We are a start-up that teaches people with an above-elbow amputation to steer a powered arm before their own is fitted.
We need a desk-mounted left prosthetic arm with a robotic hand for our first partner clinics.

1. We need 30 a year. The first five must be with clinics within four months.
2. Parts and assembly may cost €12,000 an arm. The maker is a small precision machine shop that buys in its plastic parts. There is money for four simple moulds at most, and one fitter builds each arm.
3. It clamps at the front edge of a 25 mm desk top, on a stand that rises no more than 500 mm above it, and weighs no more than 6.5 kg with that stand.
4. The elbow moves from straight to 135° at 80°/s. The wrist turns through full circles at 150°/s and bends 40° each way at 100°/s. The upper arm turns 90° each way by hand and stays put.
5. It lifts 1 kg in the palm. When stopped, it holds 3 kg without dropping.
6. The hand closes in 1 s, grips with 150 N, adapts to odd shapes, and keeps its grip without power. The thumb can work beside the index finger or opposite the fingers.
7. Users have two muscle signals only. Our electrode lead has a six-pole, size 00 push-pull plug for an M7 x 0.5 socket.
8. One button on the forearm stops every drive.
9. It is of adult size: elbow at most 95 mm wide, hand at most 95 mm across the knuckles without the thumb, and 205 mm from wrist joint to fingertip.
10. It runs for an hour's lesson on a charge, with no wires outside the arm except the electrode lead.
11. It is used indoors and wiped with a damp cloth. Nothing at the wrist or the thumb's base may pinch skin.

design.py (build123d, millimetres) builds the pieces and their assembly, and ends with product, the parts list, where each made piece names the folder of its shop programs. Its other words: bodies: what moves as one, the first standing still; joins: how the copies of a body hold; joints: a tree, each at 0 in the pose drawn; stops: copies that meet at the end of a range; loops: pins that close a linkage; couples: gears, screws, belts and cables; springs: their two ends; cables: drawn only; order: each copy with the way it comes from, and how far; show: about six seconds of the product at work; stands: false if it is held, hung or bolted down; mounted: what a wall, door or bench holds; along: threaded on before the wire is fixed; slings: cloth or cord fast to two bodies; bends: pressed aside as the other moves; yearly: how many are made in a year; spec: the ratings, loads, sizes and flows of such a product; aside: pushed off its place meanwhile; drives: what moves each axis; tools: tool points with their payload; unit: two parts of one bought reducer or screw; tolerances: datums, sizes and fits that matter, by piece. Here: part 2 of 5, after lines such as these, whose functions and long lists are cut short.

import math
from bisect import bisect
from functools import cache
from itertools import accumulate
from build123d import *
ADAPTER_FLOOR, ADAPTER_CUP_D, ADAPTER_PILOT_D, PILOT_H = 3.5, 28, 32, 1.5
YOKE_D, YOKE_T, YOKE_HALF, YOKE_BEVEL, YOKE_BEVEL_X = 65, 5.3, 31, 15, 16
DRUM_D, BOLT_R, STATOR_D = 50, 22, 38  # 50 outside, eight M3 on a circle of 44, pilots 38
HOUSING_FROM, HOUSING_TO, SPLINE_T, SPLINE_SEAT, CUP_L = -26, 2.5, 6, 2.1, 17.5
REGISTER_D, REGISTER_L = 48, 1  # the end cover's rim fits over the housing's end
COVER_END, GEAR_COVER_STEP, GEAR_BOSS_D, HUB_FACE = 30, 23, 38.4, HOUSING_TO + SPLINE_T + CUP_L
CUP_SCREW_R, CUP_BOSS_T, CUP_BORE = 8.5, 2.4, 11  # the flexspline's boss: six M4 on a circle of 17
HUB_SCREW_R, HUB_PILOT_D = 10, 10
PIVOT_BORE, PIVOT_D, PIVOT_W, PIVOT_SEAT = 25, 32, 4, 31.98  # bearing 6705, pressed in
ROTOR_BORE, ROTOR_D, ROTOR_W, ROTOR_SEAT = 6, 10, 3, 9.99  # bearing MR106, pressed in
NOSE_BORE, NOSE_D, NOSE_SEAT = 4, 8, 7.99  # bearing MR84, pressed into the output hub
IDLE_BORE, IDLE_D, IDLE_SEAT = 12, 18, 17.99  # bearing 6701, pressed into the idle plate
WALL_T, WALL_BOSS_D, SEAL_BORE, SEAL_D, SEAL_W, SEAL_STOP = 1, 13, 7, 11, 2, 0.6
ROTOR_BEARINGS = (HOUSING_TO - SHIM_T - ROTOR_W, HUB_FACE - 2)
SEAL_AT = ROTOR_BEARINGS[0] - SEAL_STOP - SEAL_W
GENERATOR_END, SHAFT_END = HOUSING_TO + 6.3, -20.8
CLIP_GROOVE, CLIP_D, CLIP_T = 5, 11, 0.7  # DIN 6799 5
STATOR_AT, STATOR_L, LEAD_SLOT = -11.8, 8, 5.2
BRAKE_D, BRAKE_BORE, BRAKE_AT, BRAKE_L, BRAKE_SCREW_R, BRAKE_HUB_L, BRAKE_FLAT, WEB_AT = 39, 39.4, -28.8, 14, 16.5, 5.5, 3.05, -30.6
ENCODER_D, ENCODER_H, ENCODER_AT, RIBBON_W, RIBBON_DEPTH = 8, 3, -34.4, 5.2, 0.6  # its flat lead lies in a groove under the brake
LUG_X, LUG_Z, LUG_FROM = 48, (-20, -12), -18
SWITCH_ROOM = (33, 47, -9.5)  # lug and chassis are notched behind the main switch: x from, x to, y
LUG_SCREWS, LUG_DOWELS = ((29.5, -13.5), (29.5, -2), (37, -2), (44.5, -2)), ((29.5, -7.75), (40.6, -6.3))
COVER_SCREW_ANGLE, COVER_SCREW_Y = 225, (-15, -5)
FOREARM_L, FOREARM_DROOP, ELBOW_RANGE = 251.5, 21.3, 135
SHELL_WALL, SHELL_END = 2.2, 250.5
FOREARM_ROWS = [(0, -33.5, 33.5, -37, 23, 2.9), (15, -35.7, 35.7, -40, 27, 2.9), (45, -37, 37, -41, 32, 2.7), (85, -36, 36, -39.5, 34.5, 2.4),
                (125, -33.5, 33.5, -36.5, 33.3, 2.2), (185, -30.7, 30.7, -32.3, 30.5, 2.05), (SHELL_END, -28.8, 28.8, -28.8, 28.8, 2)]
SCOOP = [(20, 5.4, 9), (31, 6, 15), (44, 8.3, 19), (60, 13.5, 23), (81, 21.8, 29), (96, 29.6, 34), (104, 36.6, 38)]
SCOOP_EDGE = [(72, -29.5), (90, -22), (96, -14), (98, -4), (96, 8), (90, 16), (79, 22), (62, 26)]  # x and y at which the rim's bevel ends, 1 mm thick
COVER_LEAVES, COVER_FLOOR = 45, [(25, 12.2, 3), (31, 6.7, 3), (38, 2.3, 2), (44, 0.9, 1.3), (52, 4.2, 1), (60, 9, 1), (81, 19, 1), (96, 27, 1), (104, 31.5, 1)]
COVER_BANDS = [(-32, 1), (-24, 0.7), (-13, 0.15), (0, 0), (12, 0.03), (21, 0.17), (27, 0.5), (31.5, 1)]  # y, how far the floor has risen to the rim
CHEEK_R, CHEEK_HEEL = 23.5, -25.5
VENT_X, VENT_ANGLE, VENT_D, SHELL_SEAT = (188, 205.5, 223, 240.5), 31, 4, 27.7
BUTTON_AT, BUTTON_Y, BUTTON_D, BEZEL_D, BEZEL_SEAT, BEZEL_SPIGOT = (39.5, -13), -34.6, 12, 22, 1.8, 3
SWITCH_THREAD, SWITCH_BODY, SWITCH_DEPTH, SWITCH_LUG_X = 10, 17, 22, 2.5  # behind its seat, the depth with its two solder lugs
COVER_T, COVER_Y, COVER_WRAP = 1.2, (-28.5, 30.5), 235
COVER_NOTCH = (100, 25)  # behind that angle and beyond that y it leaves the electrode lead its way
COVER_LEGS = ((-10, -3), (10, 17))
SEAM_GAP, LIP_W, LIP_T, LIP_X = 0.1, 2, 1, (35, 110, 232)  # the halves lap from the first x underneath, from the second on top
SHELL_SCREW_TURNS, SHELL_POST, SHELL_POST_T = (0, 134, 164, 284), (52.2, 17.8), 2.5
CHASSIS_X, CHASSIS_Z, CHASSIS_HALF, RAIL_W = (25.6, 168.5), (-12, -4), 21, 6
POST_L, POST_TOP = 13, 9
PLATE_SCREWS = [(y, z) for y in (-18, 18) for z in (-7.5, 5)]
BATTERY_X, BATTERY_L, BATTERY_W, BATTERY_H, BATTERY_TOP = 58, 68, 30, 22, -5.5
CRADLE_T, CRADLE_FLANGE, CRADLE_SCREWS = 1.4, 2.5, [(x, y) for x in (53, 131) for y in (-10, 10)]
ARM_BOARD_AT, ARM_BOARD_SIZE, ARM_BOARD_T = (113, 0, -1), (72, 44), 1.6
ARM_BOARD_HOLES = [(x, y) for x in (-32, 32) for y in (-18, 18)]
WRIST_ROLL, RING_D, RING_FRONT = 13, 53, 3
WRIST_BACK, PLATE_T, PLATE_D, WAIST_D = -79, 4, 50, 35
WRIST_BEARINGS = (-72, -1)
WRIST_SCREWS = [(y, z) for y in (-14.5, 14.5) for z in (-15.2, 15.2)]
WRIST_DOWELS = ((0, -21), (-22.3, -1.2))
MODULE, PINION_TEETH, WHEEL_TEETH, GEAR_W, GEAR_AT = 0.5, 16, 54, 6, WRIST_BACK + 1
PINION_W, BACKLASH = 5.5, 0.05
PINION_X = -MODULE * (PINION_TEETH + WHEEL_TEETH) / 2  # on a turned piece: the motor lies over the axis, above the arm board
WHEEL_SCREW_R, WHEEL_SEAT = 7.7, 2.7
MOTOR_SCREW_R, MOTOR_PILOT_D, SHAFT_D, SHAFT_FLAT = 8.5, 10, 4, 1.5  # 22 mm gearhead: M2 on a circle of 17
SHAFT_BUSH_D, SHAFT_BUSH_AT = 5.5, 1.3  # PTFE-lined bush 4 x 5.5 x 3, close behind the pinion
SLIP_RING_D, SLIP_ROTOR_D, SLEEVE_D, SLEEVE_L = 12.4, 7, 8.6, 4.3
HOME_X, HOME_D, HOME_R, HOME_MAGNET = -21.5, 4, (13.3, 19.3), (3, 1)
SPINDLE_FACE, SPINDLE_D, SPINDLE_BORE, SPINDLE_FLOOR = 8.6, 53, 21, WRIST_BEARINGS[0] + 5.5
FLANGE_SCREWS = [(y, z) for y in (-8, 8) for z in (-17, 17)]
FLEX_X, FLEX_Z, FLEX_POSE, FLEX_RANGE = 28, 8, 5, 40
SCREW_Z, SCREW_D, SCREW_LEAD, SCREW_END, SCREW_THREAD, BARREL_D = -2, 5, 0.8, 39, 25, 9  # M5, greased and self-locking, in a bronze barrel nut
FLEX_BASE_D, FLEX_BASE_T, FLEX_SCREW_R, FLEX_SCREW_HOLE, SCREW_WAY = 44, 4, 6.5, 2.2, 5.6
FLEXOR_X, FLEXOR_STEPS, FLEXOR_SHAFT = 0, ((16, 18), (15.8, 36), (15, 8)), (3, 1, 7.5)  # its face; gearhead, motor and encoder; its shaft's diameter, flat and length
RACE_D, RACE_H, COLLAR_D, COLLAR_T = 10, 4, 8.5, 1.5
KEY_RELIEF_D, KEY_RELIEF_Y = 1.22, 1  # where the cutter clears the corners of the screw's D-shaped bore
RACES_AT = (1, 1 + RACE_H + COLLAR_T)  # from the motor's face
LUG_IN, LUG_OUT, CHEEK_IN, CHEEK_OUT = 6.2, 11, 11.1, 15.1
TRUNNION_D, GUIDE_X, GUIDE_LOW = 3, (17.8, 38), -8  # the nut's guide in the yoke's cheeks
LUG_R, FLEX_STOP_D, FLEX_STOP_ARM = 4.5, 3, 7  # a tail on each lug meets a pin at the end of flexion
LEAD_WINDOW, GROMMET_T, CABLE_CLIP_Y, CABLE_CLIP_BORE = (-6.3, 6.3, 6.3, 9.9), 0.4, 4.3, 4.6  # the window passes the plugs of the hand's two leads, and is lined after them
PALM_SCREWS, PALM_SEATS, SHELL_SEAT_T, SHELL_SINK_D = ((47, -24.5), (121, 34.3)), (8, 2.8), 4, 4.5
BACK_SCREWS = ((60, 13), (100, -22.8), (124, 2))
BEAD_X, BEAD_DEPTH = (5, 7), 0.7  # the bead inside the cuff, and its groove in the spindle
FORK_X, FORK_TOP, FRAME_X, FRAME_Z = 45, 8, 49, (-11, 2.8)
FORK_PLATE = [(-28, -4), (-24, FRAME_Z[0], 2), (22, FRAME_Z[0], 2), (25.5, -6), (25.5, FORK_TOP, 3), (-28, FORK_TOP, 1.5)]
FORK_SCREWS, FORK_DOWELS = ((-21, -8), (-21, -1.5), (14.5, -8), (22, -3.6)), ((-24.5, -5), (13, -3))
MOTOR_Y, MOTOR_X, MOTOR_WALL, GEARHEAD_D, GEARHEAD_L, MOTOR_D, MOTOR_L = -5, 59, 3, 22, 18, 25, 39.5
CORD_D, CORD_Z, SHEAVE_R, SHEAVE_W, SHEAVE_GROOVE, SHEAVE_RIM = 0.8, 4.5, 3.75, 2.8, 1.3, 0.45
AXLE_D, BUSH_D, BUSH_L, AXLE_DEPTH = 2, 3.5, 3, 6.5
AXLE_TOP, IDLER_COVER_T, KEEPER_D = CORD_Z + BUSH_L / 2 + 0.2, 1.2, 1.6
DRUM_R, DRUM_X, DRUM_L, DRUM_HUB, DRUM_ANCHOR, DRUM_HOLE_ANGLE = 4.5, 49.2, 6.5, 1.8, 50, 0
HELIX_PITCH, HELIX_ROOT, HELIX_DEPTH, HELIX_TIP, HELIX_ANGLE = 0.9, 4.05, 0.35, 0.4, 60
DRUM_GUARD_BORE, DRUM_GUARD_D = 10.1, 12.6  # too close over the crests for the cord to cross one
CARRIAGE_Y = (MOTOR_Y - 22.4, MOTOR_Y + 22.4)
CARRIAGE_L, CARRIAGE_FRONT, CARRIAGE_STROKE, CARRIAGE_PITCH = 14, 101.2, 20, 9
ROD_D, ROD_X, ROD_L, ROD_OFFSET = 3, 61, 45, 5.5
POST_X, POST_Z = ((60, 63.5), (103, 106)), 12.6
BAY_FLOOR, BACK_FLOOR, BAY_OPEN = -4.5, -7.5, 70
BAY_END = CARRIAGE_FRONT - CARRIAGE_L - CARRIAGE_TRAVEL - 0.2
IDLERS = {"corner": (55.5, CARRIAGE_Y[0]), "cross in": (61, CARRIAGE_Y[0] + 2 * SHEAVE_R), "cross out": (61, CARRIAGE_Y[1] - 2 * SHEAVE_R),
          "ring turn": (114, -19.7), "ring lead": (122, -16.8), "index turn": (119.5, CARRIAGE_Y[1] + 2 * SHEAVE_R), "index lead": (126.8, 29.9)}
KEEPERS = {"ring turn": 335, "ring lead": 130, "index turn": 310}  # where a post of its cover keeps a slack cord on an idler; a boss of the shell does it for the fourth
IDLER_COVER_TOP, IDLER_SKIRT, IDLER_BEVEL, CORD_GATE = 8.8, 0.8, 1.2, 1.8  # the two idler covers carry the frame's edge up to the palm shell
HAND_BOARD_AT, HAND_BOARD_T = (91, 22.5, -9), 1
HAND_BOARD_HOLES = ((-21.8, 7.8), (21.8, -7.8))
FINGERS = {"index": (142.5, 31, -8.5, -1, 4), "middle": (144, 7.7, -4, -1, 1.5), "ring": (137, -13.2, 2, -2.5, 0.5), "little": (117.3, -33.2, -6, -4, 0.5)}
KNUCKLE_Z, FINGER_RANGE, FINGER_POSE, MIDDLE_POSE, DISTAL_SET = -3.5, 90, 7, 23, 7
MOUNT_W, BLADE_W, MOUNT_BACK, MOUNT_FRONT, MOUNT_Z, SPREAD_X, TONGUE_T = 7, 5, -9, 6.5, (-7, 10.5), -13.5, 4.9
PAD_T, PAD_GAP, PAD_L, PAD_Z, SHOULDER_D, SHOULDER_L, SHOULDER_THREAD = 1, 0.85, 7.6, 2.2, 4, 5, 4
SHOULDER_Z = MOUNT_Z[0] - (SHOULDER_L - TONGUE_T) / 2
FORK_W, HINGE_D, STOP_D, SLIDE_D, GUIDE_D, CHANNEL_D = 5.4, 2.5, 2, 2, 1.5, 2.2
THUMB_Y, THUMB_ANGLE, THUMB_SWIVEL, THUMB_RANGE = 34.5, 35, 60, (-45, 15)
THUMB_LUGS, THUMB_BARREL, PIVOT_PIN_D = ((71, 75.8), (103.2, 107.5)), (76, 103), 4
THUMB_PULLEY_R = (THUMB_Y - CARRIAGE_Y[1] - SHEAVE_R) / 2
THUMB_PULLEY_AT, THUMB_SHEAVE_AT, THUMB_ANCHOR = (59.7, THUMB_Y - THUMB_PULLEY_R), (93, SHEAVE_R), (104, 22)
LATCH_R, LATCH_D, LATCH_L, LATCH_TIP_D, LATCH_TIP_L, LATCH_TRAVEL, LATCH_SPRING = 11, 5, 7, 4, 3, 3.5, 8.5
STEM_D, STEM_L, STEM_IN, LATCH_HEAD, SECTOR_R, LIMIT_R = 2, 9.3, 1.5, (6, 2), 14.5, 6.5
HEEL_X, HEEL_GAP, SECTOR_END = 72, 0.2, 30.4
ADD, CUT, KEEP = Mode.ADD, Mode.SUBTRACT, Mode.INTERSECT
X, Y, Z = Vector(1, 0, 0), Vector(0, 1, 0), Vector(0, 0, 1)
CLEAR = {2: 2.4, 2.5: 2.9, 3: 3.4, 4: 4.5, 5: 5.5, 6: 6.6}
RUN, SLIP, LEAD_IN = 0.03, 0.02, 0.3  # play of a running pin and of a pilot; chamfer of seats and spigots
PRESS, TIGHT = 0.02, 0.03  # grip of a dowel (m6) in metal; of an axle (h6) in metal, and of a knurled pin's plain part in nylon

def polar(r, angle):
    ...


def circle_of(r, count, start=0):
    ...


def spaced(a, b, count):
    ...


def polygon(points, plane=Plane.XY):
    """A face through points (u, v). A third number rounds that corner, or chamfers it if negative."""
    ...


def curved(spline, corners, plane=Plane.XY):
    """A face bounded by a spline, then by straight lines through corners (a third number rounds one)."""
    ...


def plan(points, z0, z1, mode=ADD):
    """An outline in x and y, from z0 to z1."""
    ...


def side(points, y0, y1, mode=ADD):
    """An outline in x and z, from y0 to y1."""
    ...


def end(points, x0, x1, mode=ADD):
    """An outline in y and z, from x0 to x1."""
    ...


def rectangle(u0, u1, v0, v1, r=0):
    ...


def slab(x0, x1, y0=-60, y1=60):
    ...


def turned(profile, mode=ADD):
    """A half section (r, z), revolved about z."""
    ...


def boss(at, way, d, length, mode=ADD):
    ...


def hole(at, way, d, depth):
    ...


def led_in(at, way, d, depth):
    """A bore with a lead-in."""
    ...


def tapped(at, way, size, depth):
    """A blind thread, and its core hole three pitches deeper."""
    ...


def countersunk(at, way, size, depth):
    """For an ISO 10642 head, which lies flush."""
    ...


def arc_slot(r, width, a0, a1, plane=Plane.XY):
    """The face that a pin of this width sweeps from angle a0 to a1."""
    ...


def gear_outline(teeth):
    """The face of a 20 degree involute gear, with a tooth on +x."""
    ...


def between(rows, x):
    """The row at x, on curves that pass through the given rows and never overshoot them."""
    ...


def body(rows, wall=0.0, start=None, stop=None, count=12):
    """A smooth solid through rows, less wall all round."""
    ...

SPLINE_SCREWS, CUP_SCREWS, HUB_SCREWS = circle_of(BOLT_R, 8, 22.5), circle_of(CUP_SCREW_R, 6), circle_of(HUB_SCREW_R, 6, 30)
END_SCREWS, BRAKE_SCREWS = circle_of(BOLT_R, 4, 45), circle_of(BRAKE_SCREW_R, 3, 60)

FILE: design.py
@cache
def make_gear_cover():
    start, floor, boss_r = HOUSING_TO + SPLINE_T, COVER_END - PIVOT_W, GEAR_BOSS_D / 2
    with BuildPart() as part:
        turned([(STATOR_D / 2, start, -LEAD_IN), (DRUM_D / 2, start, -LEAD_IN), (DRUM_D / 2, GEAR_COVER_STEP, -LEAD_IN), (boss_r, GEAR_COVER_STEP), (boss_r, COVER_END, -LEAD_IN),
                (PIVOT_SEAT / 2, COVER_END, -LEAD_IN), (PIVOT_SEAT / 2, floor), (15, floor), (15, HUB_FACE - 0.8), (18.1, HUB_FACE - 0.8), (18.1, GEAR_COVER_STEP - 1.2), (STATOR_D / 2, GEAR_COVER_STEP - 1.2)])
        with Locations(*[(*p, GEAR_COVER_STEP) for p in SPLINE_SCREWS]):
            Hole(CLEAR[3] / 2)
    return part.part


@cache
def make_end_cover():
    """It centres the brake. Its hollow spigot is the elbow's second pivot, and holds the encoder."""
    r, pivot, inside, lip, brake = DRUM_D / 2, IDLE_BORE / 2, ENCODER_D / 2 + RUN, ENCODER_D / 2 - 0.5, BRAKE_D / 2 + RUN
    tip, rim = -YOKE_HALF - PIVOT_W, HOUSING_FROM + REGISTER_L - 0.1
    with BuildPart() as part:
        turned([(lip, tip), (pivot, tip, -LEAD_IN), (pivot, -YOKE_HALF), (pivot + 0.8, -YOKE_HALF), (pivot + 0.8, WEB_AT), (r, WEB_AT, -LEAD_IN), (r, rim), (REGISTER_D / 2, rim, -LEAD_IN),
                (REGISTER_D / 2, HOUSING_FROM), (brake, HOUSING_FROM, -LEAD_IN), (brake, BRAKE_AT), (inside, BRAKE_AT, -LEAD_IN), (inside, ENCODER_AT), (lip, ENCODER_AT)])
        for x, y in END_SCREWS + BRAKE_SCREWS:
            countersunk((x, y, WEB_AT), Z, 2, HOUSING_FROM - WEB_AT)
        plan(rectangle(0, BOLT_R, -RIBBON_W / 2, RIBBON_W / 2, 1.7), BRAKE_AT - RIBBON_DEPTH, HOUSING_FROM, CUT)
    return part.part


@cache
def make_output_hub():
    """Its nose centres the flexspline, and carries the rotor's far bearing."""
    nose, pilot, r, spigot = ROTOR_BEARINGS[1], (CUP_BORE - SLIP) / 2, PIVOT_BORE / 2, (HUB_PILOT_D - SLIP) / 2
    with BuildPart() as part:
        turned([(0, nose), (pilot, nose, -LEAD_IN), (pilot, HUB_FACE), (r, HUB_FACE, -LEAD_IN), (r, COVER_END), (13.6, COVER_END), (13.6, YOKE_HALF), (spigot, YOKE_HALF),
                (spigot, YOKE_HALF + 3, -LEAD_IN), (0, YOKE_HALF + 3)])
        led_in((0, 0, nose), Z, NOSE_SEAT, ROTOR_W)
        hole((0, 0, nose), Z, NOSE_D - 1, ROTOR_W + 0.7)
        for places, d in ((CUP_SCREWS, 4), (HUB_SCREWS, 3)):
            with Locations(*[(*p, YOKE_HALF) for p in places]):
                Hole(d / 2)
    return part.part


@cache
def make_rotor_shaft():
    r, nose, groove, land = ROTOR_BORE / 2, NOSE_BORE / 2, CLIP_GROOVE / 2, SEAL_BORE / 2
    near, far = ROTOR_BEARINGS
    magnets, clip, collar = STATOR_AT - 0.5, GENERATOR_END + CLIP_T + 0.1, GENERATOR_END + 3
    with BuildPart() as part:
        turned([(0, SHAFT_END), (land, SHAFT_END, -LEAD_IN), (land, magnets - 1.5), (7.9, magnets - 1.5), (7.9, magnets), (6.99, magnets), (6.99, SEAL_AT - 0.5, -LEAD_IN), (land, SEAL_AT - 0.5),
                (land, near, -0.2), (r, near), (r, GENERATOR_END), (groove, GENERATOR_END), (groove, clip), (r, clip), (r, collar, -LEAD_IN),
                (2.4, collar), (2.4, far), (nose, far), (nose, far + ROTOR_W, -LEAD_IN), (0, far + ROTOR_W)])
        plan(rectangle(2.55, 5, -5, 5), HOUSING_TO, collar, CUT)  # flat of the wave generator
        plan(rectangle(BRAKE_FLAT, 5, -5, 5), SHAFT_END, BRAKE_AT + BRAKE_L, CUT)
    return part.part


@cache
def make_shaft_seal():
    """Its lip points to the gear."""
    lip, r = SEAL_BORE / 2 - 0.04, SEAL_D / 2 + SLIP
    with BuildPart() as part:
        turned([(lip + 0.4, 0), (r, 0), (r, SEAL_W, -0.2), (r - 0.7, SEAL_W), (r - 0.7, 0.8), (lip + 0.8, 0.8), (lip + 0.5, SEAL_W - 0.2), (lip, SEAL_W - 0.2), (lip, SEAL_W - 0.6)])
    return part.part


@cache
def make_generator_clip():
    with BuildPart() as part:
        turned(rectangle(CLIP_GROOVE / 2, CLIP_D / 2, 0, CLIP_T))
        plan([(0, -2.05), (2.5, -2.05), (CLIP_D / 2, -3.5), (CLIP_D / 2, 3.5), (2.5, 2.05), (0, 2.05)], 0, CLIP_T, CUT)
    return part.part


@cache
def make_circular_spline():
    top = HOUSING_TO + SPLINE_T
    with BuildPart() as part:
        pilot = (STATOR_D - SLIP) / 2
        turned([(17.9, HOUSING_TO - 2), (pilot, HOUSING_TO - 2), (pilot, HOUSING_TO), (DRUM_D / 2, HOUSING_TO), (DRUM_D / 2, top), (pilot, top), (pilot, top + 1), (17.9, top + 1)])
        with Locations(*[(*p, top) for p in SPLINE_SCREWS]):
            Hole(CLEAR[3] / 2)
    return part.part


@cache
def make_flexspline():
    floor, bore, teeth = HUB_FACE - CUP_BOSS_T, CUP_BORE / 2, HOUSING_TO + SPLINE_T
    with BuildPart() as part:
        turned([(bore, floor), (17.1, floor), (17.1, HOUSING_TO + 0.2), (17.8, HOUSING_TO + 0.2), (17.8, teeth), (17.5, teeth), (17.5, floor + 0.5), (11.5, floor + 0.5), (11.5, HUB_FACE), (bore, HUB_FACE)])
        with Locations(*[(*p, HUB_FACE) for p in CUP_SCREWS]):
            Hole(CLEAR[4] / 2)
    return part.part


@cache
def make_wave_generator():
    with BuildPart() as part:
        turned([(3, HOUSING_TO), (7, HOUSING_TO), (7, HOUSING_TO + 0.5), (17, HOUSING_TO + 0.5), (17, HOUSING_TO + 5.5), (7, HOUSING_TO + 5.5), (7, GENERATOR_END), (3, GENERATOR_END)])
        plan(rectangle(2.55, 4, -3, 3), HOUSING_TO, GENERATOR_END)
    return part.part


@cache
def make_elbow_stator():
    a, b = STATOR_AT, STATOR_AT + STATOR_L
    with BuildPart() as part:
        r = (STATOR_D - SLIP) / 2
        turned([(12.2, a), (13, a), (13, a - 2.5, 1), (17.5, a - 2.5, 1), (17.5, a), (r, a), (r, b), (17.5, b), (17.5, b + 2.8, 1), (13, b + 2.8, 1), (13, b), (12.2, b)])
    return part.part


@cache
def make_elbow_rotor():
    with BuildPart() as part:
        turned(rectangle(7, 11.8, STATOR_AT - 0.5, STATOR_AT + STATOR_L + 0.5))
    return part.part


@cache
def make_brake_body():
    """Coil pot, armature and end plate."""
    r, top = BRAKE_D / 2, BRAKE_AT + BRAKE_L
    with BuildPart() as part:
        turned([(4.5, BRAKE_AT), (r, BRAKE_AT, -LEAD_IN), (r, top), (6.5, top), (6.5, top - 1.4), (14.3, top - 1.4), (14.3, top - 3.5), (6.5, top - 3.5), (6.5, SHAFT_END), (4.5, SHAFT_END)])
        for x, y in BRAKE_SCREWS:
            hole((x, y, BRAKE_AT), Z, 2, 5.5)
    return part.part


@cache
def make_brake_disc():
    bore, top = SEAL_BORE / 2, BRAKE_AT + BRAKE_L
    with BuildPart() as part:
        turned([(bore, top - BRAKE_HUB_L), (6, top - BRAKE_HUB_L), (6, top - 3.45), (14, top - 3.45), (14, top - 1.45), (6, top - 1.45), (6, top), (bore, top)])
        plan(rectangle(BRAKE_FLAT, 4.5, -2.5, 2.5), top - BRAKE_HUB_L, top)
    return part.part


# ================================================================ forearm
def rim_height(row, y):
    return (row[1] + row[2]) / 2 + (row[2] - row[1]) * y / (2 * YOKE_HALF)


def rim(y):
    """All that lies above the scoop's rim, in the plane at y."""
    return curved([(row[0], rim_height(row, y)) for row in SCOOP], [(SCOOP[-1][0], 60), (SCOOP[0][0], 60)], Plane.XZ.offset(-y))


def vent_way():
    return Vector(0, *polar(1, 90 + VENT_ANGLE))


@cache
def forearm_skin():
    """The whole shell, before it is parted."""
    back = FOREARM_ROWS[0][0]
    with BuildPart() as part:
        add(body(FOREARM_ROWS, count=16))
        add(body(FOREARM_ROWS, SHELL_WALL, back - 1, SHELL_END + 1, 16), mode=CUT)
        loft([rim(-45), rim(45)], mode=CUT)
        extrude(curved(SCOOP_EDGE, [(SCOOP_EDGE[-1][0], 0)], Plane.XY), 40, dir=Z, mode=CUT)
        side([(back - 1, CHEEK_HEEL - 9), (7, CHEEK_HEEL + 3), (7, 0), (SCOOP[0][0] + 0.5, 0), (SCOOP[0][0] + 0.5, 60), (back - 1, 60)], -50, 50, CUT)
        hole((0, -50, 0), Y, 2 * CHEEK_R, 100)
        hole((0, -YOKE_HALF, 0), Y, DRUM_D + 1.2, YOKE_HALF)
        # Seat of the button's bezel
        boss((BUTTON_AT[0], -35.5, BUTTON_AT[1]), Y, BEZEL_D + 2, 2.6)
        hole((BUTTON_AT[0], BUTTON_Y, BUTTON_AT[1]), -Y, BEZEL_D + 0.4, 6)
        hole((BUTTON_AT[0], -40, BUTTON_AT[1]), Y, BUTTON_D + 4, 10)
        for x in VENT_X[:-1]:
            hole(X * x + vent_way() * 20, vent_way(), VENT_D, 20)
        # The front hole, and three like it, take the screws into the wrist housing
        for way in shell_screw_ways():
            boss(X * VENT_X[-1] + way * 26, way, 8, 2)
            hole(X * VENT_X[-1] + way * SHELL_SEAT, way, 5, 5)
            hole(X * VENT_X[-1], way, CLEAR[2.5], 30)
        hole((VENT_X[-1] - 6, 0, 0), X, RING_D + 0.2, 12)
    return part.part


def shell_screw_ways():
    return [Vector(0, *polar(1, 90 + VENT_ANGLE + turn)) for turn in SHELL_SCREW_TURNS]


def lap(play):
    """The inner half's lip; with play, its room in the outer half."""
    low, high, front = LIP_X[0] - play, LIP_X[1] - play, LIP_X[2] + play
    strip = polygon([(low, -50), (front, -50), (front, 50), (high, 50), (high, 0), (low, 0)], Plane.XZ.offset(1))
    return Solid.extrude(strip, Y * (1 + LIP_W + play)) & body(FOREARM_ROWS, SHELL_WALL - LIP_T - play, count=16)


def shell_half(way, beyond):
    """The shell less what lies beyond its seam, with a webbed post that is screwed under the chassis"""
    x, y, top = SHELL_POST[0], way * SHELL_POST[1], CHASSIS_Z[0]
    add(forearm_skin())
    add(beyond, mode=CUT)
    web = Solid.extrude(polygon(rectangle(x - 1, x + 1, y, way * 45), Plane.XY.offset(top - 4)), Z * -40)
    add(Solid.make_cylinder(3.5, 40, Plane((x, y, top), z_dir=-Z)).fuse(web) & body(FOREARM_ROWS, SHELL_WALL / 2, x - 8, x + 8, 3))
    hole((x, y, top), -Z, CLEAR[2.5], SHELL_POST_T)
    hole((x, y, top - SHELL_POST_T), -Z, 5, 40)


def beside(y0, y1):
    return Solid.extrude(polygon(rectangle(-10, FOREARM_L + 10, y0, y1), Plane.XY.offset(-60)), Z * 120)


@cache
def make_inner_shell():
    with BuildPart() as part:
        shell_half(-1, beside(-SEAM_GAP / 2, 60) - lap(0))
    return part.part


@cache
def make_outer_shell():
    with BuildPart() as part:
        shell_half(1, beside(-60, SEAM_GAP / 2).fuse(lap(0.25)))
    return part.part


def cover_band(y, share):
    """The cover's section at y, from the drum to the scoop's end."""
    top, low = (Vector(x, y, z) for x, z in (polar(DRUM_D / 2 + t, COVER_LEAVES) for t in (COVER_T, 0)))
    line, under = [top], [low]
    for x, floor, late in COVER_FLOOR:
        rise = share ** late * max(rim_height(between(SCOOP, x), y) - 0.3 - floor, 0)
        line.append(Vector(x, y, floor + rise))
        under.append(line[-1] - Z * (1.5 + 0.4 * (x < 40) + 1.5 * share * (x > 28)))
    ways = [Vector(1, 0, -1 / math.tan(math.radians(COVER_LEAVES))), Vector(1, 0, 0.6)]
    curves = [Edge.make_spline(points, ways, parameters=[p.X for p in points], scale=False) for points in (line, under)]
    return Face(Wire([curves[0], Edge.make_line(line[-1], under[-1]), curves[1], Edge.make_line(low, top)]))


def cover_wrap(a0, a1, y0, y1):
    r = DRUM_D / 2
    edges = [Edge.make_three_point_arc(polar(s, a0), polar(s, (a0 + a1) / 2), polar(s, a1)) for s in (r, r + COVER_T)]
    edges += [Edge.make_line(polar(r, a), polar(r + COVER_T, a)) for a in (a0, a1)]
    extrude(Plane.XZ.offset(-y0) * Face(Wire(edges)), y1 - y0, dir=Y)


@cache
def make_elbow_cover():
    """Black: one skin that comes out from under the yoke, over the drive, and sweeps on as the floor of the scoop."""
    (near, far), (ramp, high, _), (x, floor, _) = COVER_Y, COVER_FLOOR[0], COVER_FLOOR[5]
    with BuildPart() as part:
        loft([cover_band(*band) for band in COVER_BANDS])
        add(body(FOREARM_ROWS, SHELL_WALL + 0.4, 10, 110) + slab(0, ramp + 1), mode=KEEP)
        add(slab(0, ramp + 3, -60, near) + slab(0, ramp + 1, far, 60), mode=CUT)
        side([polar(DRUM_D / 2 + 0.6, COVER_LEAVES), (ramp, high - 0.8), (ramp + 7, 5), (20, 5)], near, near + COVER_T)  # a web shuts the near end
        hole((0, -40, 0), Y, DRUM_D, 80)
        cover_wrap(COVER_LEAVES, COVER_WRAP, near, COVER_NOTCH[1])
        cover_wrap(COVER_LEAVES, COVER_NOTCH[0], COVER_NOTCH[1], far)
        for y0, y1 in COVER_LEGS:  # they stand on the chassis
            plan(rectangle(x - 1, x + 1, y0, y1), CHASSIS_Z[1] + 0.1, floor - 0.4)
        out = Vector(polar(1, COVER_SCREW_ANGLE)[0], 0, polar(1, COVER_SCREW_ANGLE)[1])
        for y in COVER_SCREW_Y:
            hole(Y * y, out, CLEAR[2.5], 30)
    return part.part


@cache
def make_bezel():
    """z = 0 on its seat in the shell."""
    with BuildPart() as part:
        bore, spigot = BUTTON_D / 2 + 0.15, BUTTON_D / 2 + 1.9
        turned([(bore, -BEZEL_SPIGOT), (spigot, -BEZEL_SPIGOT, -LEAD_IN), (spigot, 0), (BEZEL_D / 2, 0), (BEZEL_D / 2, 2.8, -0.8), (8, 2.8), (8, BEZEL_SEAT), (bore, BEZEL_SEAT, -LEAD_IN)])
    return part.part


@cache
def make_main_switch():
    with BuildPart() as part:
        turned([(0, -SWITCH_BODY), (5.3, -SWITCH_BODY), (5.3, -SWITCH_THREAD), (BUTTON_D / 2, -SWITCH_THREAD), (BUTTON_D / 2, 0), (7.6, 0), (7.6, 0.8), (6, 1.5), (4.6, 1.5), (4.6, 0.6),
                (3.9, 0.6), (3.9, 1.7, 0.5), (0, 1.7)])
        for x in (-SWITCH_LUG_X, SWITCH_LUG_X):
            plan(rectangle(x - 0.25, x + 0.25, -1, 1), -SWITCH_DEPTH, -SWITCH_BODY)
    return part.part


def arm_board_screws():
    return [(ARM_BOARD_AT[0] + x, y) for x, y in ARM_BOARD_HOLES]


@cache
def make_chassis():
    (x0, x1), (z0, z1), half = CHASSIS_X, CHASSIS_Z, CHASSIS_HALF
    inner, (back, front, deep) = half - RAIL_W, SWITCH_ROOM
    with BuildPart() as part:
        plan([(x0, LUG_FROM, 2), (back, LUG_FROM, 1), (back, deep, 3.3), (front, deep, 3.3), (front, -half, 2), (x1, -half), (x1, half), (LUG_X, half, 5), (LUG_X - 6, 17, 5), (x0, 17, 2)], z0, z1)
        for way in (-1, 1):
            plan(rectangle(x1 - POST_L, x1, way * inner, way * half), z1, POST_TOP)
            hole((SHELL_POST[0], way * SHELL_POST[1], z0), Z, 2.5, z1 - z0)
        for x, y in arm_board_screws():
            boss((x, y, z1), Z, 5.6, ARM_BOARD_AT[2] - z1)
            hole((x, y, z0), Z, 2.5, 12)
        plan(rectangle(136, x1 + 10, -inner, inner, 5), z0, z1, CUT)  # room of the slip ring and its plug
        plan(rectangle(BATTERY_X - 0.3, BATTERY_X + BATTERY_L + 0.3, -BATTERY_W / 2 - 0.2, BATTERY_W / 2 + 0.2, 3.5), z0, BATTERY_TOP, CUT)
        plan(rectangle(BATTERY_X + 4, BATTERY_X + 48, -10, 10, 5), z0, z1, CUT)  # the battery's lead
        for places, d in ((LUG_SCREWS, 4), (LUG_DOWELS, 3 - PRESS)):
            for x, y in places:
                hole((x, y, z0), Z, d, z1 - z0)
        for x, y in CRADLE_SCREWS:
            hole((x, y, z0), Z, 3, z1 - z0)
        for y, z in PLATE_SCREWS:
            tapped((x1, y, z), -X, 3, 7)
    return part.part


@cache
def make_battery():
    with BuildPart() as part:
        plan(rectangle(0, BATTERY_L, -BATTERY_W / 2, BATTERY_W / 2, 4), -BATTERY_H, 0)
    return part.part


@cache
def make_battery_cradle():
    x0, x1, half = BATTERY_X - 0.3, BATTERY_X + BATTERY_L + 0.3, BATTERY_W / 2 + 0.2
    floor, top = BATTERY_TOP - BATTERY_H, CHASSIS_Z[0]
    with BuildPart() as part:
        plan(rectangle(x0 - CRADLE_T, x1 + CRADLE_T, -half - CRADLE_T, half + CRADLE_T, 5), floor - CRADLE_T, top)
        plan(rectangle(CRADLE_SCREWS[0][0] - 3.8, CRADLE_SCREWS[-1][0] + 3.8, -14, 14, 3), top - CRADLE_FLANGE, top)
        plan(rectangle(x0, x1, -half, half, 3.6), floor, top, CUT)
        plan(rectangle(x0 + 10, x1 - 10, -9, 9, 4), floor - CRADLE_T, floor, CUT)
        for x, y in CRADLE_SCREWS:
            hole((x, y, top), -Z, CLEAR[3], CRADLE_FLANGE)
    return part.part


@cache
def make_arm_board():
    with BuildPart() as part:
        with BuildSketch():
            Rectangle(*ARM_BOARD_SIZE)
            with Locations(*ARM_BOARD_HOLES):
                Circle(1.35, mode=CUT)
        extrude(amount=ARM_BOARD_T)
    return part.part


# ================================================================ wrist (turned pieces: z along the forearm, x down) but for the grey ring
def across(points):
    """Places (y, z) on the wrist, as a turned piece has them."""
    return [(-z, y) for y, z in points]


@cache
def make_rotator_plate():
    with BuildPart() as part:
        with BuildSketch() as outline:
            Circle(PLATE_D / 2)
            with Locations((-PINION_X, 0)):
                Circle(11)
            fillet([v for v in outline.vertices() if abs(v.Y) > 5], 5)
        extrude(Rot(0, 0, 180) * outline.sketch, PLATE_T)
        hole((0, 0, 0), Z, SLIP_RING_D + SLIP, PLATE_T)
        hole((PINION_X, 0, 0), Z, MOTOR_PILOT_D, SHAFT_BUSH_AT)
        hole((PINION_X, 0, 0), Z, SHAFT_BUSH_D, PLATE_T)
        for y in (-MOTOR_SCREW_R, MOTOR_SCREW_R):
            countersunk((PINION_X, y, PLATE_T), -Z, 2, PLATE_T)
        for x, y in across(PLATE_SCREWS):
            countersunk((x, y, PLATE_T), -Z, 3, PLATE_T)
        for places, d in ((WRIST_SCREWS, CLEAR[3]), (WRIST_DOWELS, 2 - PRESS)):
            for x, y in across(places):
                hole((x, y, 0), Z, d, PLATE_T)
    return part.part


@cache
def make_wrist_housing():
    r, seat, waist = RING_D / 2, PIVOT_SEAT / 2, WAIST_D / 2
    rear, front = WRIST_BEARINGS[0] + PIVOT_W, WRIST_BEARINGS[1]
    land = VENT_X[-1] - FOREARM_L
    with BuildPart() as part:
        turned([(seat, WRIST_BACK, -LEAD_IN), (PLATE_D / 2, WRIST_BACK, -LEAD_IN), (PLATE_D / 2, rear - 2.5), (waist, rear - 2.5), (waist, land - 3), (r, land - 3), (r, land + 3),
                (waist, land + 3), (waist, -3), (r, -3), (r, RING_FRONT, -0.5), (seat, RING_FRONT, -LEAD_IN), (seat, front), (15, front), (15, rear), (seat, rear)])
        hole((PINION_X, 0, WRIST_BACK), Z, 11, WRIST_BEARINGS[0] - WRIST_BACK)  # room of the pinion
        for x, y in across(WRIST_SCREWS):
            hole((x, y, WRIST_BACK), Z, 3, 9)
        for x, y in across(WRIST_DOWELS):
            hole((x, y, WRIST_BACK), Z, 2 + SLIP, 9)
        for way in shell_screw_ways():
            out = Vector(-way.Z, way.Y, 0)
            tapped(out * r + Z * land, -out, 2.5, 5.6)
        hole((0, 0, HOME_X), -X, HOME_D + 0.1, waist)
    return part.part

@cache
def make_wrist_spindle():
    r, rear, flange = PIVOT_BORE / 2, WRIST_BEARINGS[0], SPINDLE_D / 2
    with BuildPart() as part:
        turned([(4, rear - PILOT_H), (4.99, rear - PILOT_H, -LEAD_IN), (4.99, rear), (r, rear, -LEAD_IN), (r, RING_FRONT), (13.6, RING_FRONT), (13.6, RING_FRONT + 0.6),
                (flange, RING_FRONT + 0.6), (flange, BEAD_X[0]), (flange - BEAD_DEPTH, BEAD_X[0]), (flange - BEAD_DEPTH, BEAD_X[1]), (flange, BEAD_X[1]),
                (flange, SPINDLE_FACE, -0.6), (SPINDLE_BORE / 2, SPINDLE_FACE, -LEAD_IN), (SPINDLE_BORE / 2, SPINDLE_FLOOR), (4, SPINDLE_FLOOR)])
        hole((0, 0, HOME_X), Y, HOME_MAGNET[0] + 0.1, r)
        for x, y in circle_of(WHEEL_SCREW_R, 4, 45):
            hole((x, y, rear), Z, 2.5, SPINDLE_FLOOR - rear)
        for x, y in across(FLANGE_SCREWS):
            hole((x, y, SPINDLE_FACE), -Z, 3, 5)
    return part.part


def wheel_phase():
    """The wheel's screws are square to the hand, and a tooth space faces the pinion."""
    return 90 - WRIST_ROLL - 180 / WHEEL_TEETH


@cache
def make_wrist_wheel():
    with BuildPart() as part:
        extrude(gear_outline(WHEEL_TEETH), GEAR_W, dir=Z)
        turned([(0, 0), (SLEEVE_D / 2 + LEAD_IN, 0), (SLEEVE_D / 2, LEAD_IN), (SLEEVE_D / 2, SLEEVE_L), (5, SLEEVE_L), (5, GEAR_W - LEAD_IN), (5 + LEAD_IN, GEAR_W), (0, GEAR_W)], CUT)
        for x, y in circle_of(WHEEL_SCREW_R, 4, 45 + wheel_phase()):
            hole((x, y, 0), Z, CLEAR[2.5], GEAR_W)
            hole((x, y, 0), Z, 5, WHEEL_SEAT)
    return part.part


def keyed_bore(d=SHAFT_D, flat=SHAFT_FLAT):
    """The section of a gearhead's flatted shaft, with play."""
    r, x = d / 2 + SLIP, flat + SLIP
    y = math.sqrt(r * r - x * x)
    return Face(Wire([Edge.make_three_point_arc((x, y), (-r, 0), (x, -y)), Edge.make_line((x, -y), (x, y))]))


@cache
def make_wrist_pinion():
    """Keyed to its shaft by a D-shaped bore."""
    with BuildPart() as part:
        extrude(gear_outline(PINION_TEETH), PINION_W, dir=Z)
        extrude(keyed_bore(), PINION_W, dir=Z, mode=CUT)
    return part.part


def gearmotor(steps, pilot, bearing, screws):
    """A gearmotor's case behind z = 0: steps of diameter and length, a pilot, its shaft's bore and M2 holes."""
    z = 0
    for d, length in steps:
        boss((0, 0, z), -Z, d, length)
        z -= length
    boss((0, 0, 0), Z, pilot, 1)
    hole((0, 0, 1), -Z, bearing + 0.06, 9)
    for x, y in screws:
        hole((x, y, 0), -Z, 2, 4.6)


ROTATOR_SCREWS = circle_of(MOTOR_SCREW_R, 2, 90)
FLEXOR_SCREWS = circle_of(FLEX_SCREW_R, 2, 90)
GRIP_SCREWS = circle_of(MOTOR_SCREW_R, 4, 270)[:3]


@cache
def make_rotator_motor():
    with BuildPart() as part:
        gearmotor([(22, 32), (21.8, 26), (19, 8)], MOTOR_PILOT_D, 4, ROTATOR_SCREWS)
    return part.part


def flatted_shaft(length, flat_from, d=SHAFT_D, flat=SHAFT_FLAT):
    boss((0, 0, -8), Z, d, 8 + length)
    plan(rectangle(flat, d, -d, d), flat_from, length, CUT)


@cache
def make_rotator_shaft():
    with BuildPart() as part:
        flatted_shaft(PLATE_T + GEAR_W + 0.5, PLATE_T + GEAR_AT - WRIST_BACK)
    return part.part


@cache
def make_slip_ring_stator():
    with BuildPart() as part:
        turned([(0, -20), (SLIP_RING_D / 2, -20), (SLIP_RING_D / 2, 0, -LEAD_IN), (SLIP_ROTOR_D / 2 + 0.05, 0), (SLIP_ROTOR_D / 2 + 0.05, -12), (0, -12)])
    return part.part


@cache
def make_slip_ring_rotor():
    with BuildPart() as part:
        turned([(0, -12), (SLIP_ROTOR_D / 2 - 0.01, -12), (SLIP_ROTOR_D / 2 - 0.01, 5, -LEAD_IN), (0, 5)])
    return part.part


def flex_stop():
    """Where a pin stands (x, z) that a lug's tail meets at the end of flexion."""
    x, z, _ = Vector(-LUG_R - FLEX_STOP_D / 2, FLEX_STOP_ARM).rotate(Axis.Z, FLEX_RANGE)
    return FLEX_X + x, FLEX_Z + z


@cache
def make_wrist_yoke():
    """Its pilot holds the lead screw's thrust bearings, and the slots in its cheeks take the nut's side load off that screw."""
    face, slot, (back, tip) = SPINDLE_FACE + FLEX_BASE_T, TRUNNION_D / 2 + RUN, GUIDE_X
    with BuildPart() as part:
        boss((SPINDLE_FACE, 0, 0), X, FLEX_BASE_D, FLEX_BASE_T)
        boss((FLEXOR_X, 0, 0), X, SPINDLE_BORE - SLIP, SPINDLE_FACE - FLEXOR_X)
        for y0, y1 in ((-CHEEK_OUT, -CHEEK_IN), (CHEEK_IN, CHEEK_OUT)):
            side([(face, GUIDE_LOW), (tip, GUIDE_LOW, -2.5), (tip, SCREW_Z - slot), (back, SCREW_Z - slot, slot - 0.01), (back, SCREW_Z + slot, slot - 0.01), (tip, SCREW_Z + slot),
                  (tip, SCREW_Z + 4, 1), (FLEX_X + 4, FLEX_Z + 5, 5), (face, FLEX_Z + 5)], y0, y1)
        hole((FLEX_X, -20, FLEX_Z), Y, 4 - PRESS, 40)
        hole((flex_stop()[0], -20, flex_stop()[1]), Y, FLEX_STOP_D - PRESS, 40)
        hole((FLEXOR_X, 0, SCREW_Z), X, RACE_D + RUN, RACES_AT[1] + RACE_H)
        hole((FLEXOR_X, 0, SCREW_Z), X, SCREW_WAY, face - FLEXOR_X)
        end(rectangle(*LEAD_WINDOW, 1.7), FLEXOR_X, face, CUT)
        end(rectangle(-SPINDLE_BORE, SPINDLE_BORE, LEAD_WINDOW[2], SPINDLE_BORE), FLEXOR_X, SPINDLE_FACE, CUT)  # the leads pass over a flat on the pilot
        for y in (-FLEX_SCREW_R, FLEX_SCREW_R):
            hole((FLEXOR_X, y, SCREW_Z), X, FLEX_SCREW_HOLE, face - FLEXOR_X)
        for y, z in FLANGE_SCREWS:
            hole((face, y, z), -X, CLEAR[3], FLEX_BASE_T)
    return part.part


@cache
def make_flexor_motor():
    with BuildPart() as part:
        gearmotor(FLEXOR_STEPS, RACE_D, FLEXOR_SHAFT[0], FLEXOR_SCREWS)
    return part.part


@cache
def make_flexor_shaft():
    d, flat, length = FLEXOR_SHAFT
    with BuildPart() as part:
        flatted_shaft(length, RACES_AT[0], d, flat)
    return part.part


@cache
def make_lead_screw():
    """Its bored end slides on the motor's flatted shaft."""
    (d, flat, length), r, collar = FLEXOR_SHAFT, SCREW_D / 2, COLLAR_D / 2
    start, (near, far), tip = RACES_AT[0] + 0.3, (RACES_AT[1] - COLLAR_T, RACES_AT[1]), SCREW_END - FLEXOR_X
    with BuildPart() as part:
        turned([(0, start), (r, start, -0.2), (r, near), (collar, near), (collar, far), (r, far), (r, tip, -0.5), (0, tip)])
        extrude(keyed_bore(d, flat), length + 0.3, dir=Z, mode=CUT)
        for y in (-KEY_RELIEF_Y, KEY_RELIEF_Y):
            hole((flat + SLIP - KEY_RELIEF_D / 2, y, 0), Z, KEY_RELIEF_D, length + 0.3)
    return part.part


@cache
def make_flexor_nut():
    """A barrel between the fork's lugs, tapped across; z runs along its trunnions."""
    r, pin, half, tip = BARREL_D / 2, TRUNNION_D / 2, LUG_IN - 0.1, CHEEK_OUT - 0.1
    with BuildPart() as part:
        turned([(0, -tip), (pin, -tip, -LEAD_IN), (pin, -half), (r, -half, -LEAD_IN), (r, half, -LEAD_IN), (pin, half), (pin, tip, -LEAD_IN), (0, tip)])
        hole((-r, 0, 0), X, SCREW_D, BARREL_D)
    return part.part


@cache
def make_wrist_fork():
    """Its plate carries the drum's outer bearing."""
    slot, tip, tail = TRUNNION_D / 2 + RUN, SCREW_Z - 4.6, FLEX_Z + FLEX_STOP_ARM + 1.5
    back, front = FLEX_X - LUG_R, FLEX_X + LUG_R
    with BuildPart() as part:
        end(FORK_PLATE, FORK_X, FRAME_X)
        for y0, y1 in ((-LUG_OUT, -LUG_IN), (LUG_IN, LUG_OUT)):
            side([(FORK_X, -2, 2.5), (FORK_X, -5), (FORK_X + 1, -5), (FORK_X + 1, FORK_TOP), (FORK_X - 5, FORK_TOP), (FLEX_X - 1, tail, 2), (back, tail, 0.5), (back, tip, 1), (FLEX_X - slot, tip),
                  (FLEX_X - slot, SCREW_Z + 2, slot), (FLEX_X + slot, SCREW_Z + 2, slot), (FLEX_X + slot, tip), (front, tip, 1), (front, -2, 2.5)], y0, y1)
        hole((FLEX_X, -20, FLEX_Z), Y, 4 + RUN, 40)
        led_in((FRAME_X, MOTOR_Y, 0), -X, ROTOR_SEAT, ROTOR_W)
        for places, d in ((FORK_SCREWS, CLEAR[3]), (FORK_DOWELS, 2 + SLIP)):
            for y, z in places:
                hole((FORK_X, y, z), X, d, FRAME_X - FORK_X)
        hole((FRAME_X, MOTOR_Y, 0), -X, ROTOR_D - 1.2, ROTOR_W + 0.5)
        tapped((*PALM_SCREWS[0], PALM_SEATS[0]), -Z, 2, 4.6)
    return part.part


# ================================================================ palm
def mount_place(name):
    """A finger's mount in the hand: its knuckle's axis is y through the origin."""
    x, y, angle = FINGERS[name][:3]
    return Pos(x, y, KNUCKLE_Z) * Rot(0, 0, angle)


def on_mount(name, x, y, swing=0):
    """A place on a mount's plan, swung about its spread screw, as the palm has it."""
    p = (mount_place(name) * Pos(SPREAD_X, 0) * Rot(0, 0, swing) * Pos(x - SPREAD_X, y)).position
    return p.X, p.Y


def hand_board_screws():
    return [(HAND_BOARD_AT[0] + x, HAND_BOARD_AT[1] - y) for x, y in HAND_BOARD_HOLES]


def bolt_holes():
    return [(THUMB_Y + y, CORD_Z + z) for y, z in (polar(LATCH_R, THUMB_ANGLE + turn) for turn in spaced(0, THUMB_SWIVEL, 3))]


def thumb_stops():
    """Where the two pins stand that end the thumb's swivel."""
    beside = math.degrees(math.asin((MOUNT_W + GUIDE_D) / 2 / LIMIT_R))
    return [(THUMB_Y + y, CORD_Z + z) for y, z in (polar(LIMIT_R, THUMB_ANGLE - beside), polar(LIMIT_R, THUMB_ANGLE + THUMB_SWIVEL + beside))]


def frame_front():
    """The frame's edge along the knuckles, from the little finger to the index."""
    face = MOUNT_BACK - PAD_GAP
    return [(122, -25, 4), (*on_mount("ring", face, -5), 2), (*on_mount("ring", face, 9), 3), (*on_mount("middle", face, -6), 1), on_mount("middle", face, 6), on_mount("index", face, -6),
            (*on_mount("index", face, 5), 1)]


@cache
def make_palm_frame():
    (z0, z1), face = FRAME_Z, MOUNT_BACK - PAD_GAP
    (rear0, rear1), (front0, front1) = THUMB_LUGS
    wall, shut = MOTOR_X - MOTOR_WALL, BAY_END
    tongues = KNUCKLE_Z + SHOULDER_Z + SHOULDER_L
    with BuildPart() as part:
        plan([(FRAME_X, -30.5, 2), (70, -33.5), on_mount("little", face, -5.2), (*on_mount("little", face, 7.8), 1.7), *frame_front(), (front1, 38.3),
              (rear0, 38.3), (rear0 - 3, 31, 3), (57, 31, 2), (56.5, 25.5, 1.7), (FRAME_X, 25.5, 2)], z0, z1)
        # Posts of the guide rods and lugs of the thumb
        for y in CARRIAGE_Y:
            for x0, x1 in POST_X:
                plan(rectangle(x0, x1, y - 3, y + 3), z1, POST_Z)
        end([(28, 0), (44.5, 0), (THUMB_Y + SECTOR_R, CORD_Z - 0.5), (THUMB_Y + SECTOR_R, CORD_Z + SECTOR_R, SECTOR_R), (SECTOR_END, CORD_Z + SECTOR_R, 1.5), (SECTOR_END, 12.5, 3.3), (28, 9.5)],
            rear0, rear1)
        plan(rectangle(front0, front1, THUMB_Y - 3.8, THUMB_Y + 3.8), z1, CORD_Z + 3.8)
        plan(rectangle(rear1, front0, 28, 55, 2.5), 0, z1, CUT)
        for x0, x1 in ((rear0 - 6, rear0), (front1, front1 + 9)):  # the pivots' ways in
            plan(rectangle(x0, x1, THUMB_Y - 4, 55, 2.5), z1 - 0.5, z1, CUT)
        # Rooms of the motor, its drum and the two carriages
        head, case = GEARHEAD_D / 2 + 0.4, MOTOR_D / 2 + 0.4
        step, tail = MOTOR_X + GEARHEAD_L - 3, MOTOR_X + GEARHEAD_L + MOTOR_L + 0.8
        half = [(MOTOR_X, head + 0.9, 1.25), (step, head + 0.9, 1), (step + 1.5, case, 1.25), (tail - 6, case, 1.25), (tail - 4.5, head, 1), (tail, head, 1.25)]
        plan([(x, MOTOR_Y - y, r) for x, y, r in half] + [(x, MOTOR_Y + y, r) for x, y, r in half[::-1]], z0, z1, CUT)
        plan(rectangle(FRAME_X - 5, wall, MOTOR_Y - 12, MOTOR_Y + 12, 1.25), z0, z1, CUT)
        hole((wall, MOTOR_Y, 0), X, MOTOR_PILOT_D, MOTOR_WALL)
        plan(rectangle(wall, MOTOR_X, MOTOR_Y - MOTOR_PILOT_D / 2, MOTOR_Y + MOTOR_PILOT_D / 2), 0, z1, CUT)
        for y, outer in zip(CARRIAGE_Y, (10, 6.8)):
            plan([(POST_X[0][1], y - 3.5, 1.7), (shut, y - 3.5), (shut, y - outer, 1.25), (CARRIAGE_FRONT, y - outer, 1.25), (CARRIAGE_FRONT, y + 6.8, 1.25), (shut, y + 6.8, 1.25),
                  (shut, y + 3.5), (POST_X[0][1], y + 3.5, 1.7)], BAY_FLOOR, z1, CUT)
        y = CARRIAGE_Y[1]  # beside the thumb's sector, the bay's end is open to the back for the cutter
        plan([(POST_X[0][1], y - 3.5, 1.7), (shut + 1.2, y - 3.5, 1.25), (shut + 1.2, y + 1.5), (BAY_OPEN, y + 1.5, 1.25), (BAY_OPEN, y + 6.8, 1.25), (shut, y + 6.8, 1.25), (shut, y + 3.5),
              (POST_X[0][1], y + 3.5, 1.7)], z0, BAY_FLOOR, CUT)
        # From the back: the board's bay, and a pocket for each finger's tongue, whose flanks end the spread
        plan([(65, 26, 1.7), (65, MOTOR_Y + 15.6, 1.7), (70, MOTOR_Y + 15.6), (70, MOTOR_Y), (tail - 2, MOTOR_Y), (tail - 2, MOTOR_Y + 10), (119.5, MOTOR_Y + 10, 1.7), (119.5, 50), (50, 50), (50, 26)],
             z0, BACK_FLOOR, CUT)
        plan([(40, -40), (96, -40), (96, MOTOR_Y - 15.6, 3), (65, MOTOR_Y - 15.6, 3), (59, -25, 3), (40, -25)], z0, BACK_FLOOR, CUT)
        for x, y in hand_board_screws():
            boss((x, y, BACK_FLOOR), -Z, 4.4, BACK_FLOOR - HAND_BOARD_AT[2])
            hole((x, y, HAND_BOARD_AT[2]), Z, 2, 12)
        for name, (*_, inward, outward) in FINGERS.items():
            flanks = [on_mount(name, x, way * MOUNT_W / 2, swing) for x, way, swing in ((SPREAD_X, -1, inward), (face + 1, -1, inward), (face + 1, 1, outward), (SPREAD_X, 1, outward))]
            plan(flanks, z0, tongues, CUT)
            hole((*on_mount(name, SPREAD_X, 0), z0), Z, MOUNT_W + 0.8, tongues - z0)
            tapped((*on_mount(name, SPREAD_X, 0), tongues), Z, 3, SHOULDER_THREAD + 0.8)
        for at in (*IDLERS.values(), THUMB_PULLEY_AT):
            hole((*at, z1), -Z, AXLE_D - TIGHT, AXLE_DEPTH)
        tapped((*PALM_SCREWS[1], z1), -Z, 2, 4.6)
        for x, y in BACK_SCREWS:
            tapped((x, y, z0), Z, 2, 4.7)
        # Along the hand
        for y, z in FORK_SCREWS:
            tapped((FRAME_X, y, z), X, 3, 4.9)
        for x, y in GRIP_SCREWS:
            hole((wall, MOTOR_Y + y, -x), X, CLEAR[2], MOTOR_WALL)
        for y, z in FORK_DOWELS:
            hole((FRAME_X, y, z), X, 2 - PRESS, 5)
        # A rod slides through one post and is pressed into the other; a hole from the back bares the end of each lower one, to prise it out
        for y, start, slip_to, stop, way in ((CARRIAGE_Y[0], 110, CARRIAGE_FRONT, ROD_X - 1, -1), (CARRIAGE_Y[1], FRAME_X, POST_X[0][1], ROD_X + ROD_L + 1, 1)):
            for z in (CORD_Z - ROD_OFFSET, CORD_Z + ROD_OFFSET):
                hole((start, y, z), X * way, ROD_D - PRESS, abs(stop - start))
                hole((start, y, z), X * way, ROD_D + SLIP, abs(slip_to - start))
            hole((stop + way * 0.4, y, z0), Z, 2.5, CORD_Z - ROD_OFFSET - z0)
        hole((rear0, THUMB_Y, CORD_Z), X, PIVOT_PIN_D - PRESS, front1 - rear0)
        for y, z in thumb_stops():
            hole((rear0, y, z), X, GUIDE_D, rear1 - rear0)
        # The bolt's three holes, and the slot of its button's stem
        extrude(arc_slot(LATCH_R, STEM_D + 0.6, THUMB_ANGLE, THUMB_ANGLE + THUMB_SWIVEL, Plane((rear0, THUMB_Y, CORD_Z), Y, X)), rear1 - rear0, dir=X, mode=CUT)
        for y, z in bolt_holes():
            hole((rear0, y, z), X, LATCH_TIP_D + RUN, rear1 - rear0)
    return part.part


@cache
def make_grip_motor():
    with BuildPart() as part:
        gearmotor([(GEARHEAD_D, GEARHEAD_L), (MOTOR_D, MOTOR_L - 6), (22, 6)], MOTOR_PILOT_D, 4, GRIP_SCREWS)
    return part.part


@cache
def make_grip_shaft():
    with BuildPart() as part:
        flatted_shaft(MOTOR_X - DRUM_ANCHOR - 1.5, MOTOR_X - DRUM_X - DRUM_L - DRUM_HUB)
    return part.part


@cache
def drum_blank():
    crest, hub, journal, shoulder = HELIX_ROOT + HELIX_DEPTH, 3.5, ROTOR_BORE / 2, DRUM_L + DRUM_X - FRAME_X
    top = shoulder + ROTOR_W
    with BuildPart() as part:
        turned([(0, -DRUM_HUB), (hub, -DRUM_HUB), (hub, 0), (crest, 0), (crest, DRUM_L), (hub, DRUM_L), (hub, shoulder), (journal, shoulder), (journal, top, -LEAD_IN), (0, top)])
    return part.part


def drum_groove():
    """One turn of it, from the cord's hole on."""
    z, over = DRUM_X + DRUM_L - DRUM_ANCHOR, HELIX_DEPTH + 0.05
    root, mouth = HELIX_TIP / 2, HELIX_TIP / 2 + over * math.tan(math.radians(HELIX_ANGLE / 2))
    profile = polygon([(HELIX_ROOT, z - root), (HELIX_ROOT + over, z - mouth), (HELIX_ROOT + over, z + mouth), (HELIX_ROOT, z + root)], Plane.XZ)
    return Rot(0, 0, DRUM_HOLE_ANGLE) * Solid.sweep(profile, Edge.make_helix(HELIX_PITCH, HELIX_PITCH, HELIX_ROOT, (0, 0, z)), is_frenet=True)


@cache
def make_cord_drum():
    """Keyed to its shaft by a D-shaped bore, and shut in between that shaft's shoulder and its own bearing. The cord's knot lies in the bore, beyond the shaft's end."""
    turn = drum_groove()
    with BuildPart() as part:
        add(drum_blank())
        for k in range(-math.ceil(DRUM_L / HELIX_PITCH), 2):
            add(Pos(0, 0, k * HELIX_PITCH) * turn, mode=CUT)
        extrude(Pos(0, 0, -DRUM_HUB) * keyed_bore(), 2 * DRUM_L, dir=Z, mode=CUT)
        hole((0, 0, DRUM_X + DRUM_L - DRUM_ANCHOR), Vector(polar(1, DRUM_HOLE_ANGLE)), 1, DRUM_R)
    return part.part


@cache
def make_drum_guard():
    """A sleeve between the frame's wall and the fork, located by the heads of the motor's screws. z = 0 on that wall."""
    bore, r, length, head = DRUM_GUARD_BORE / 2, DRUM_GUARD_D / 2, MOTOR_X - MOTOR_WALL - FRAME_X, HEADS["ISO4762"][2]
    with BuildPart() as part:
        turned([(bore, 0, -LEAD_IN), (MOTOR_SCREW_R, 0), (MOTOR_SCREW_R, head[1]), (r, head[1]), (r, length), (bore, length)])
        for x, y in GRIP_SCREWS:
            hole((x, y, 0), Z, head[0] + 0.2, head[1])
        plan(rectangle(-bore - 0.05, 0.6 - DRUM_R, 0, DRUM_GUARD_D), head[1], length, CUT)  # the cord's way out
    return part.part


def sheave(pitch_r):
    """z = 0 in the cord's plane."""
    half, groove, rim_r, floor, bore = SHEAVE_W / 2, SHEAVE_GROOVE / 2, pitch_r + SHEAVE_RIM, pitch_r - CORD_D / 2, BUSH_D / 2
    turned([(bore, -half), (rim_r, -half), (rim_r, -groove), (floor, -groove), (floor, groove), (rim_r, groove), (rim_r, half), (bore, half, -0.1)])


@cache
def make_sheave():
    with BuildPart() as part:
        sheave(SHEAVE_R)
    return part.part


@cache
def make_thumb_pulley():
    with BuildPart() as part:
        sheave(THUMB_PULLEY_R)
    return part.part


@cache
def idler_hood():
    """A plain roof over the four idlers, whose skirt stands on the frame's edge and has a gate for each cord."""
    tail, floor = MOTOR_X + GEARHEAD_L + MOTOR_L + 1, FRAME_Z[1]
    back = [(114, 37.4), (114, 14, 2), (tail, 9), (tail, -14.6), (111.5, -14.6), (109.4, -17), (109.4, -25)]
    outline = polygon([*frame_front(), *back], Plane.XY.offset(floor))
    with BuildPart() as part:
        extrude(outline, IDLER_COVER_TOP - IDLER_BEVEL - floor, dir=Z)
        extrude(Pos(0, 0, IDLER_COVER_TOP - IDLER_BEVEL - floor) * Pos(-IDLER_BEVEL, 0) * outline & Pos(0, 0, IDLER_COVER_TOP - IDLER_BEVEL - floor) * outline, IDLER_BEVEL, dir=Z)
        extrude(Face(outline.outer_wire().offset_2d(-IDLER_SKIRT)), AXLE_TOP - floor, dir=Z, mode=CUT)
        plan([(100, -25 + IDLER_SKIRT), (tail + 2, -25 + IDLER_SKIRT), (tail + 2, 30), (130, 35), (130, 45), (100, 45)], floor, AXLE_TOP, CUT)
        for name in ("ring", "middle", "index"):
            plan([on_mount(name, x, way * CORD_GATE / 2) for x, way in ((-13, -1), (0, -1), (0, 1), (-13, 1))], floor, AXLE_TOP, CUT)
        for name, at in list(IDLERS.items())[3:]:
            hole((*at, AXLE_TOP), Z, AXLE_D - TIGHT, IDLER_COVER_T)
            if name in KEEPERS:
                boss(Vector(*at, AXLE_TOP) + Vector(polar(SHEAVE_R + SHEAVE_RIM + 0.3 + KEEPER_D / 2, KEEPERS[name])), -Z, KEEPER_D, AXLE_TOP - floor)
        hole((*PALM_SCREWS[1], floor), Z, 7.2, IDLER_COVER_TOP)  # room of the shell's boss
    return part.part


def idler_cover(way):
    """The hood is parted behind the middle finger's mount."""
    add(idler_hood())
    plan([on_mount("middle", x, way * y) for x, y in ((-50, SEAM_GAP / 2), (10, SEAM_GAP / 2), (10, 50), (-50, 50))], 0, IDLER_COVER_TOP, KEEP)


@cache
def make_ring_idler_cover():
    with BuildPart() as part:
        idler_cover(-1)
    return part.part


@cache
def make_index_idler_cover():
    with BuildPart() as part:
        idler_cover(1)
    return part.part
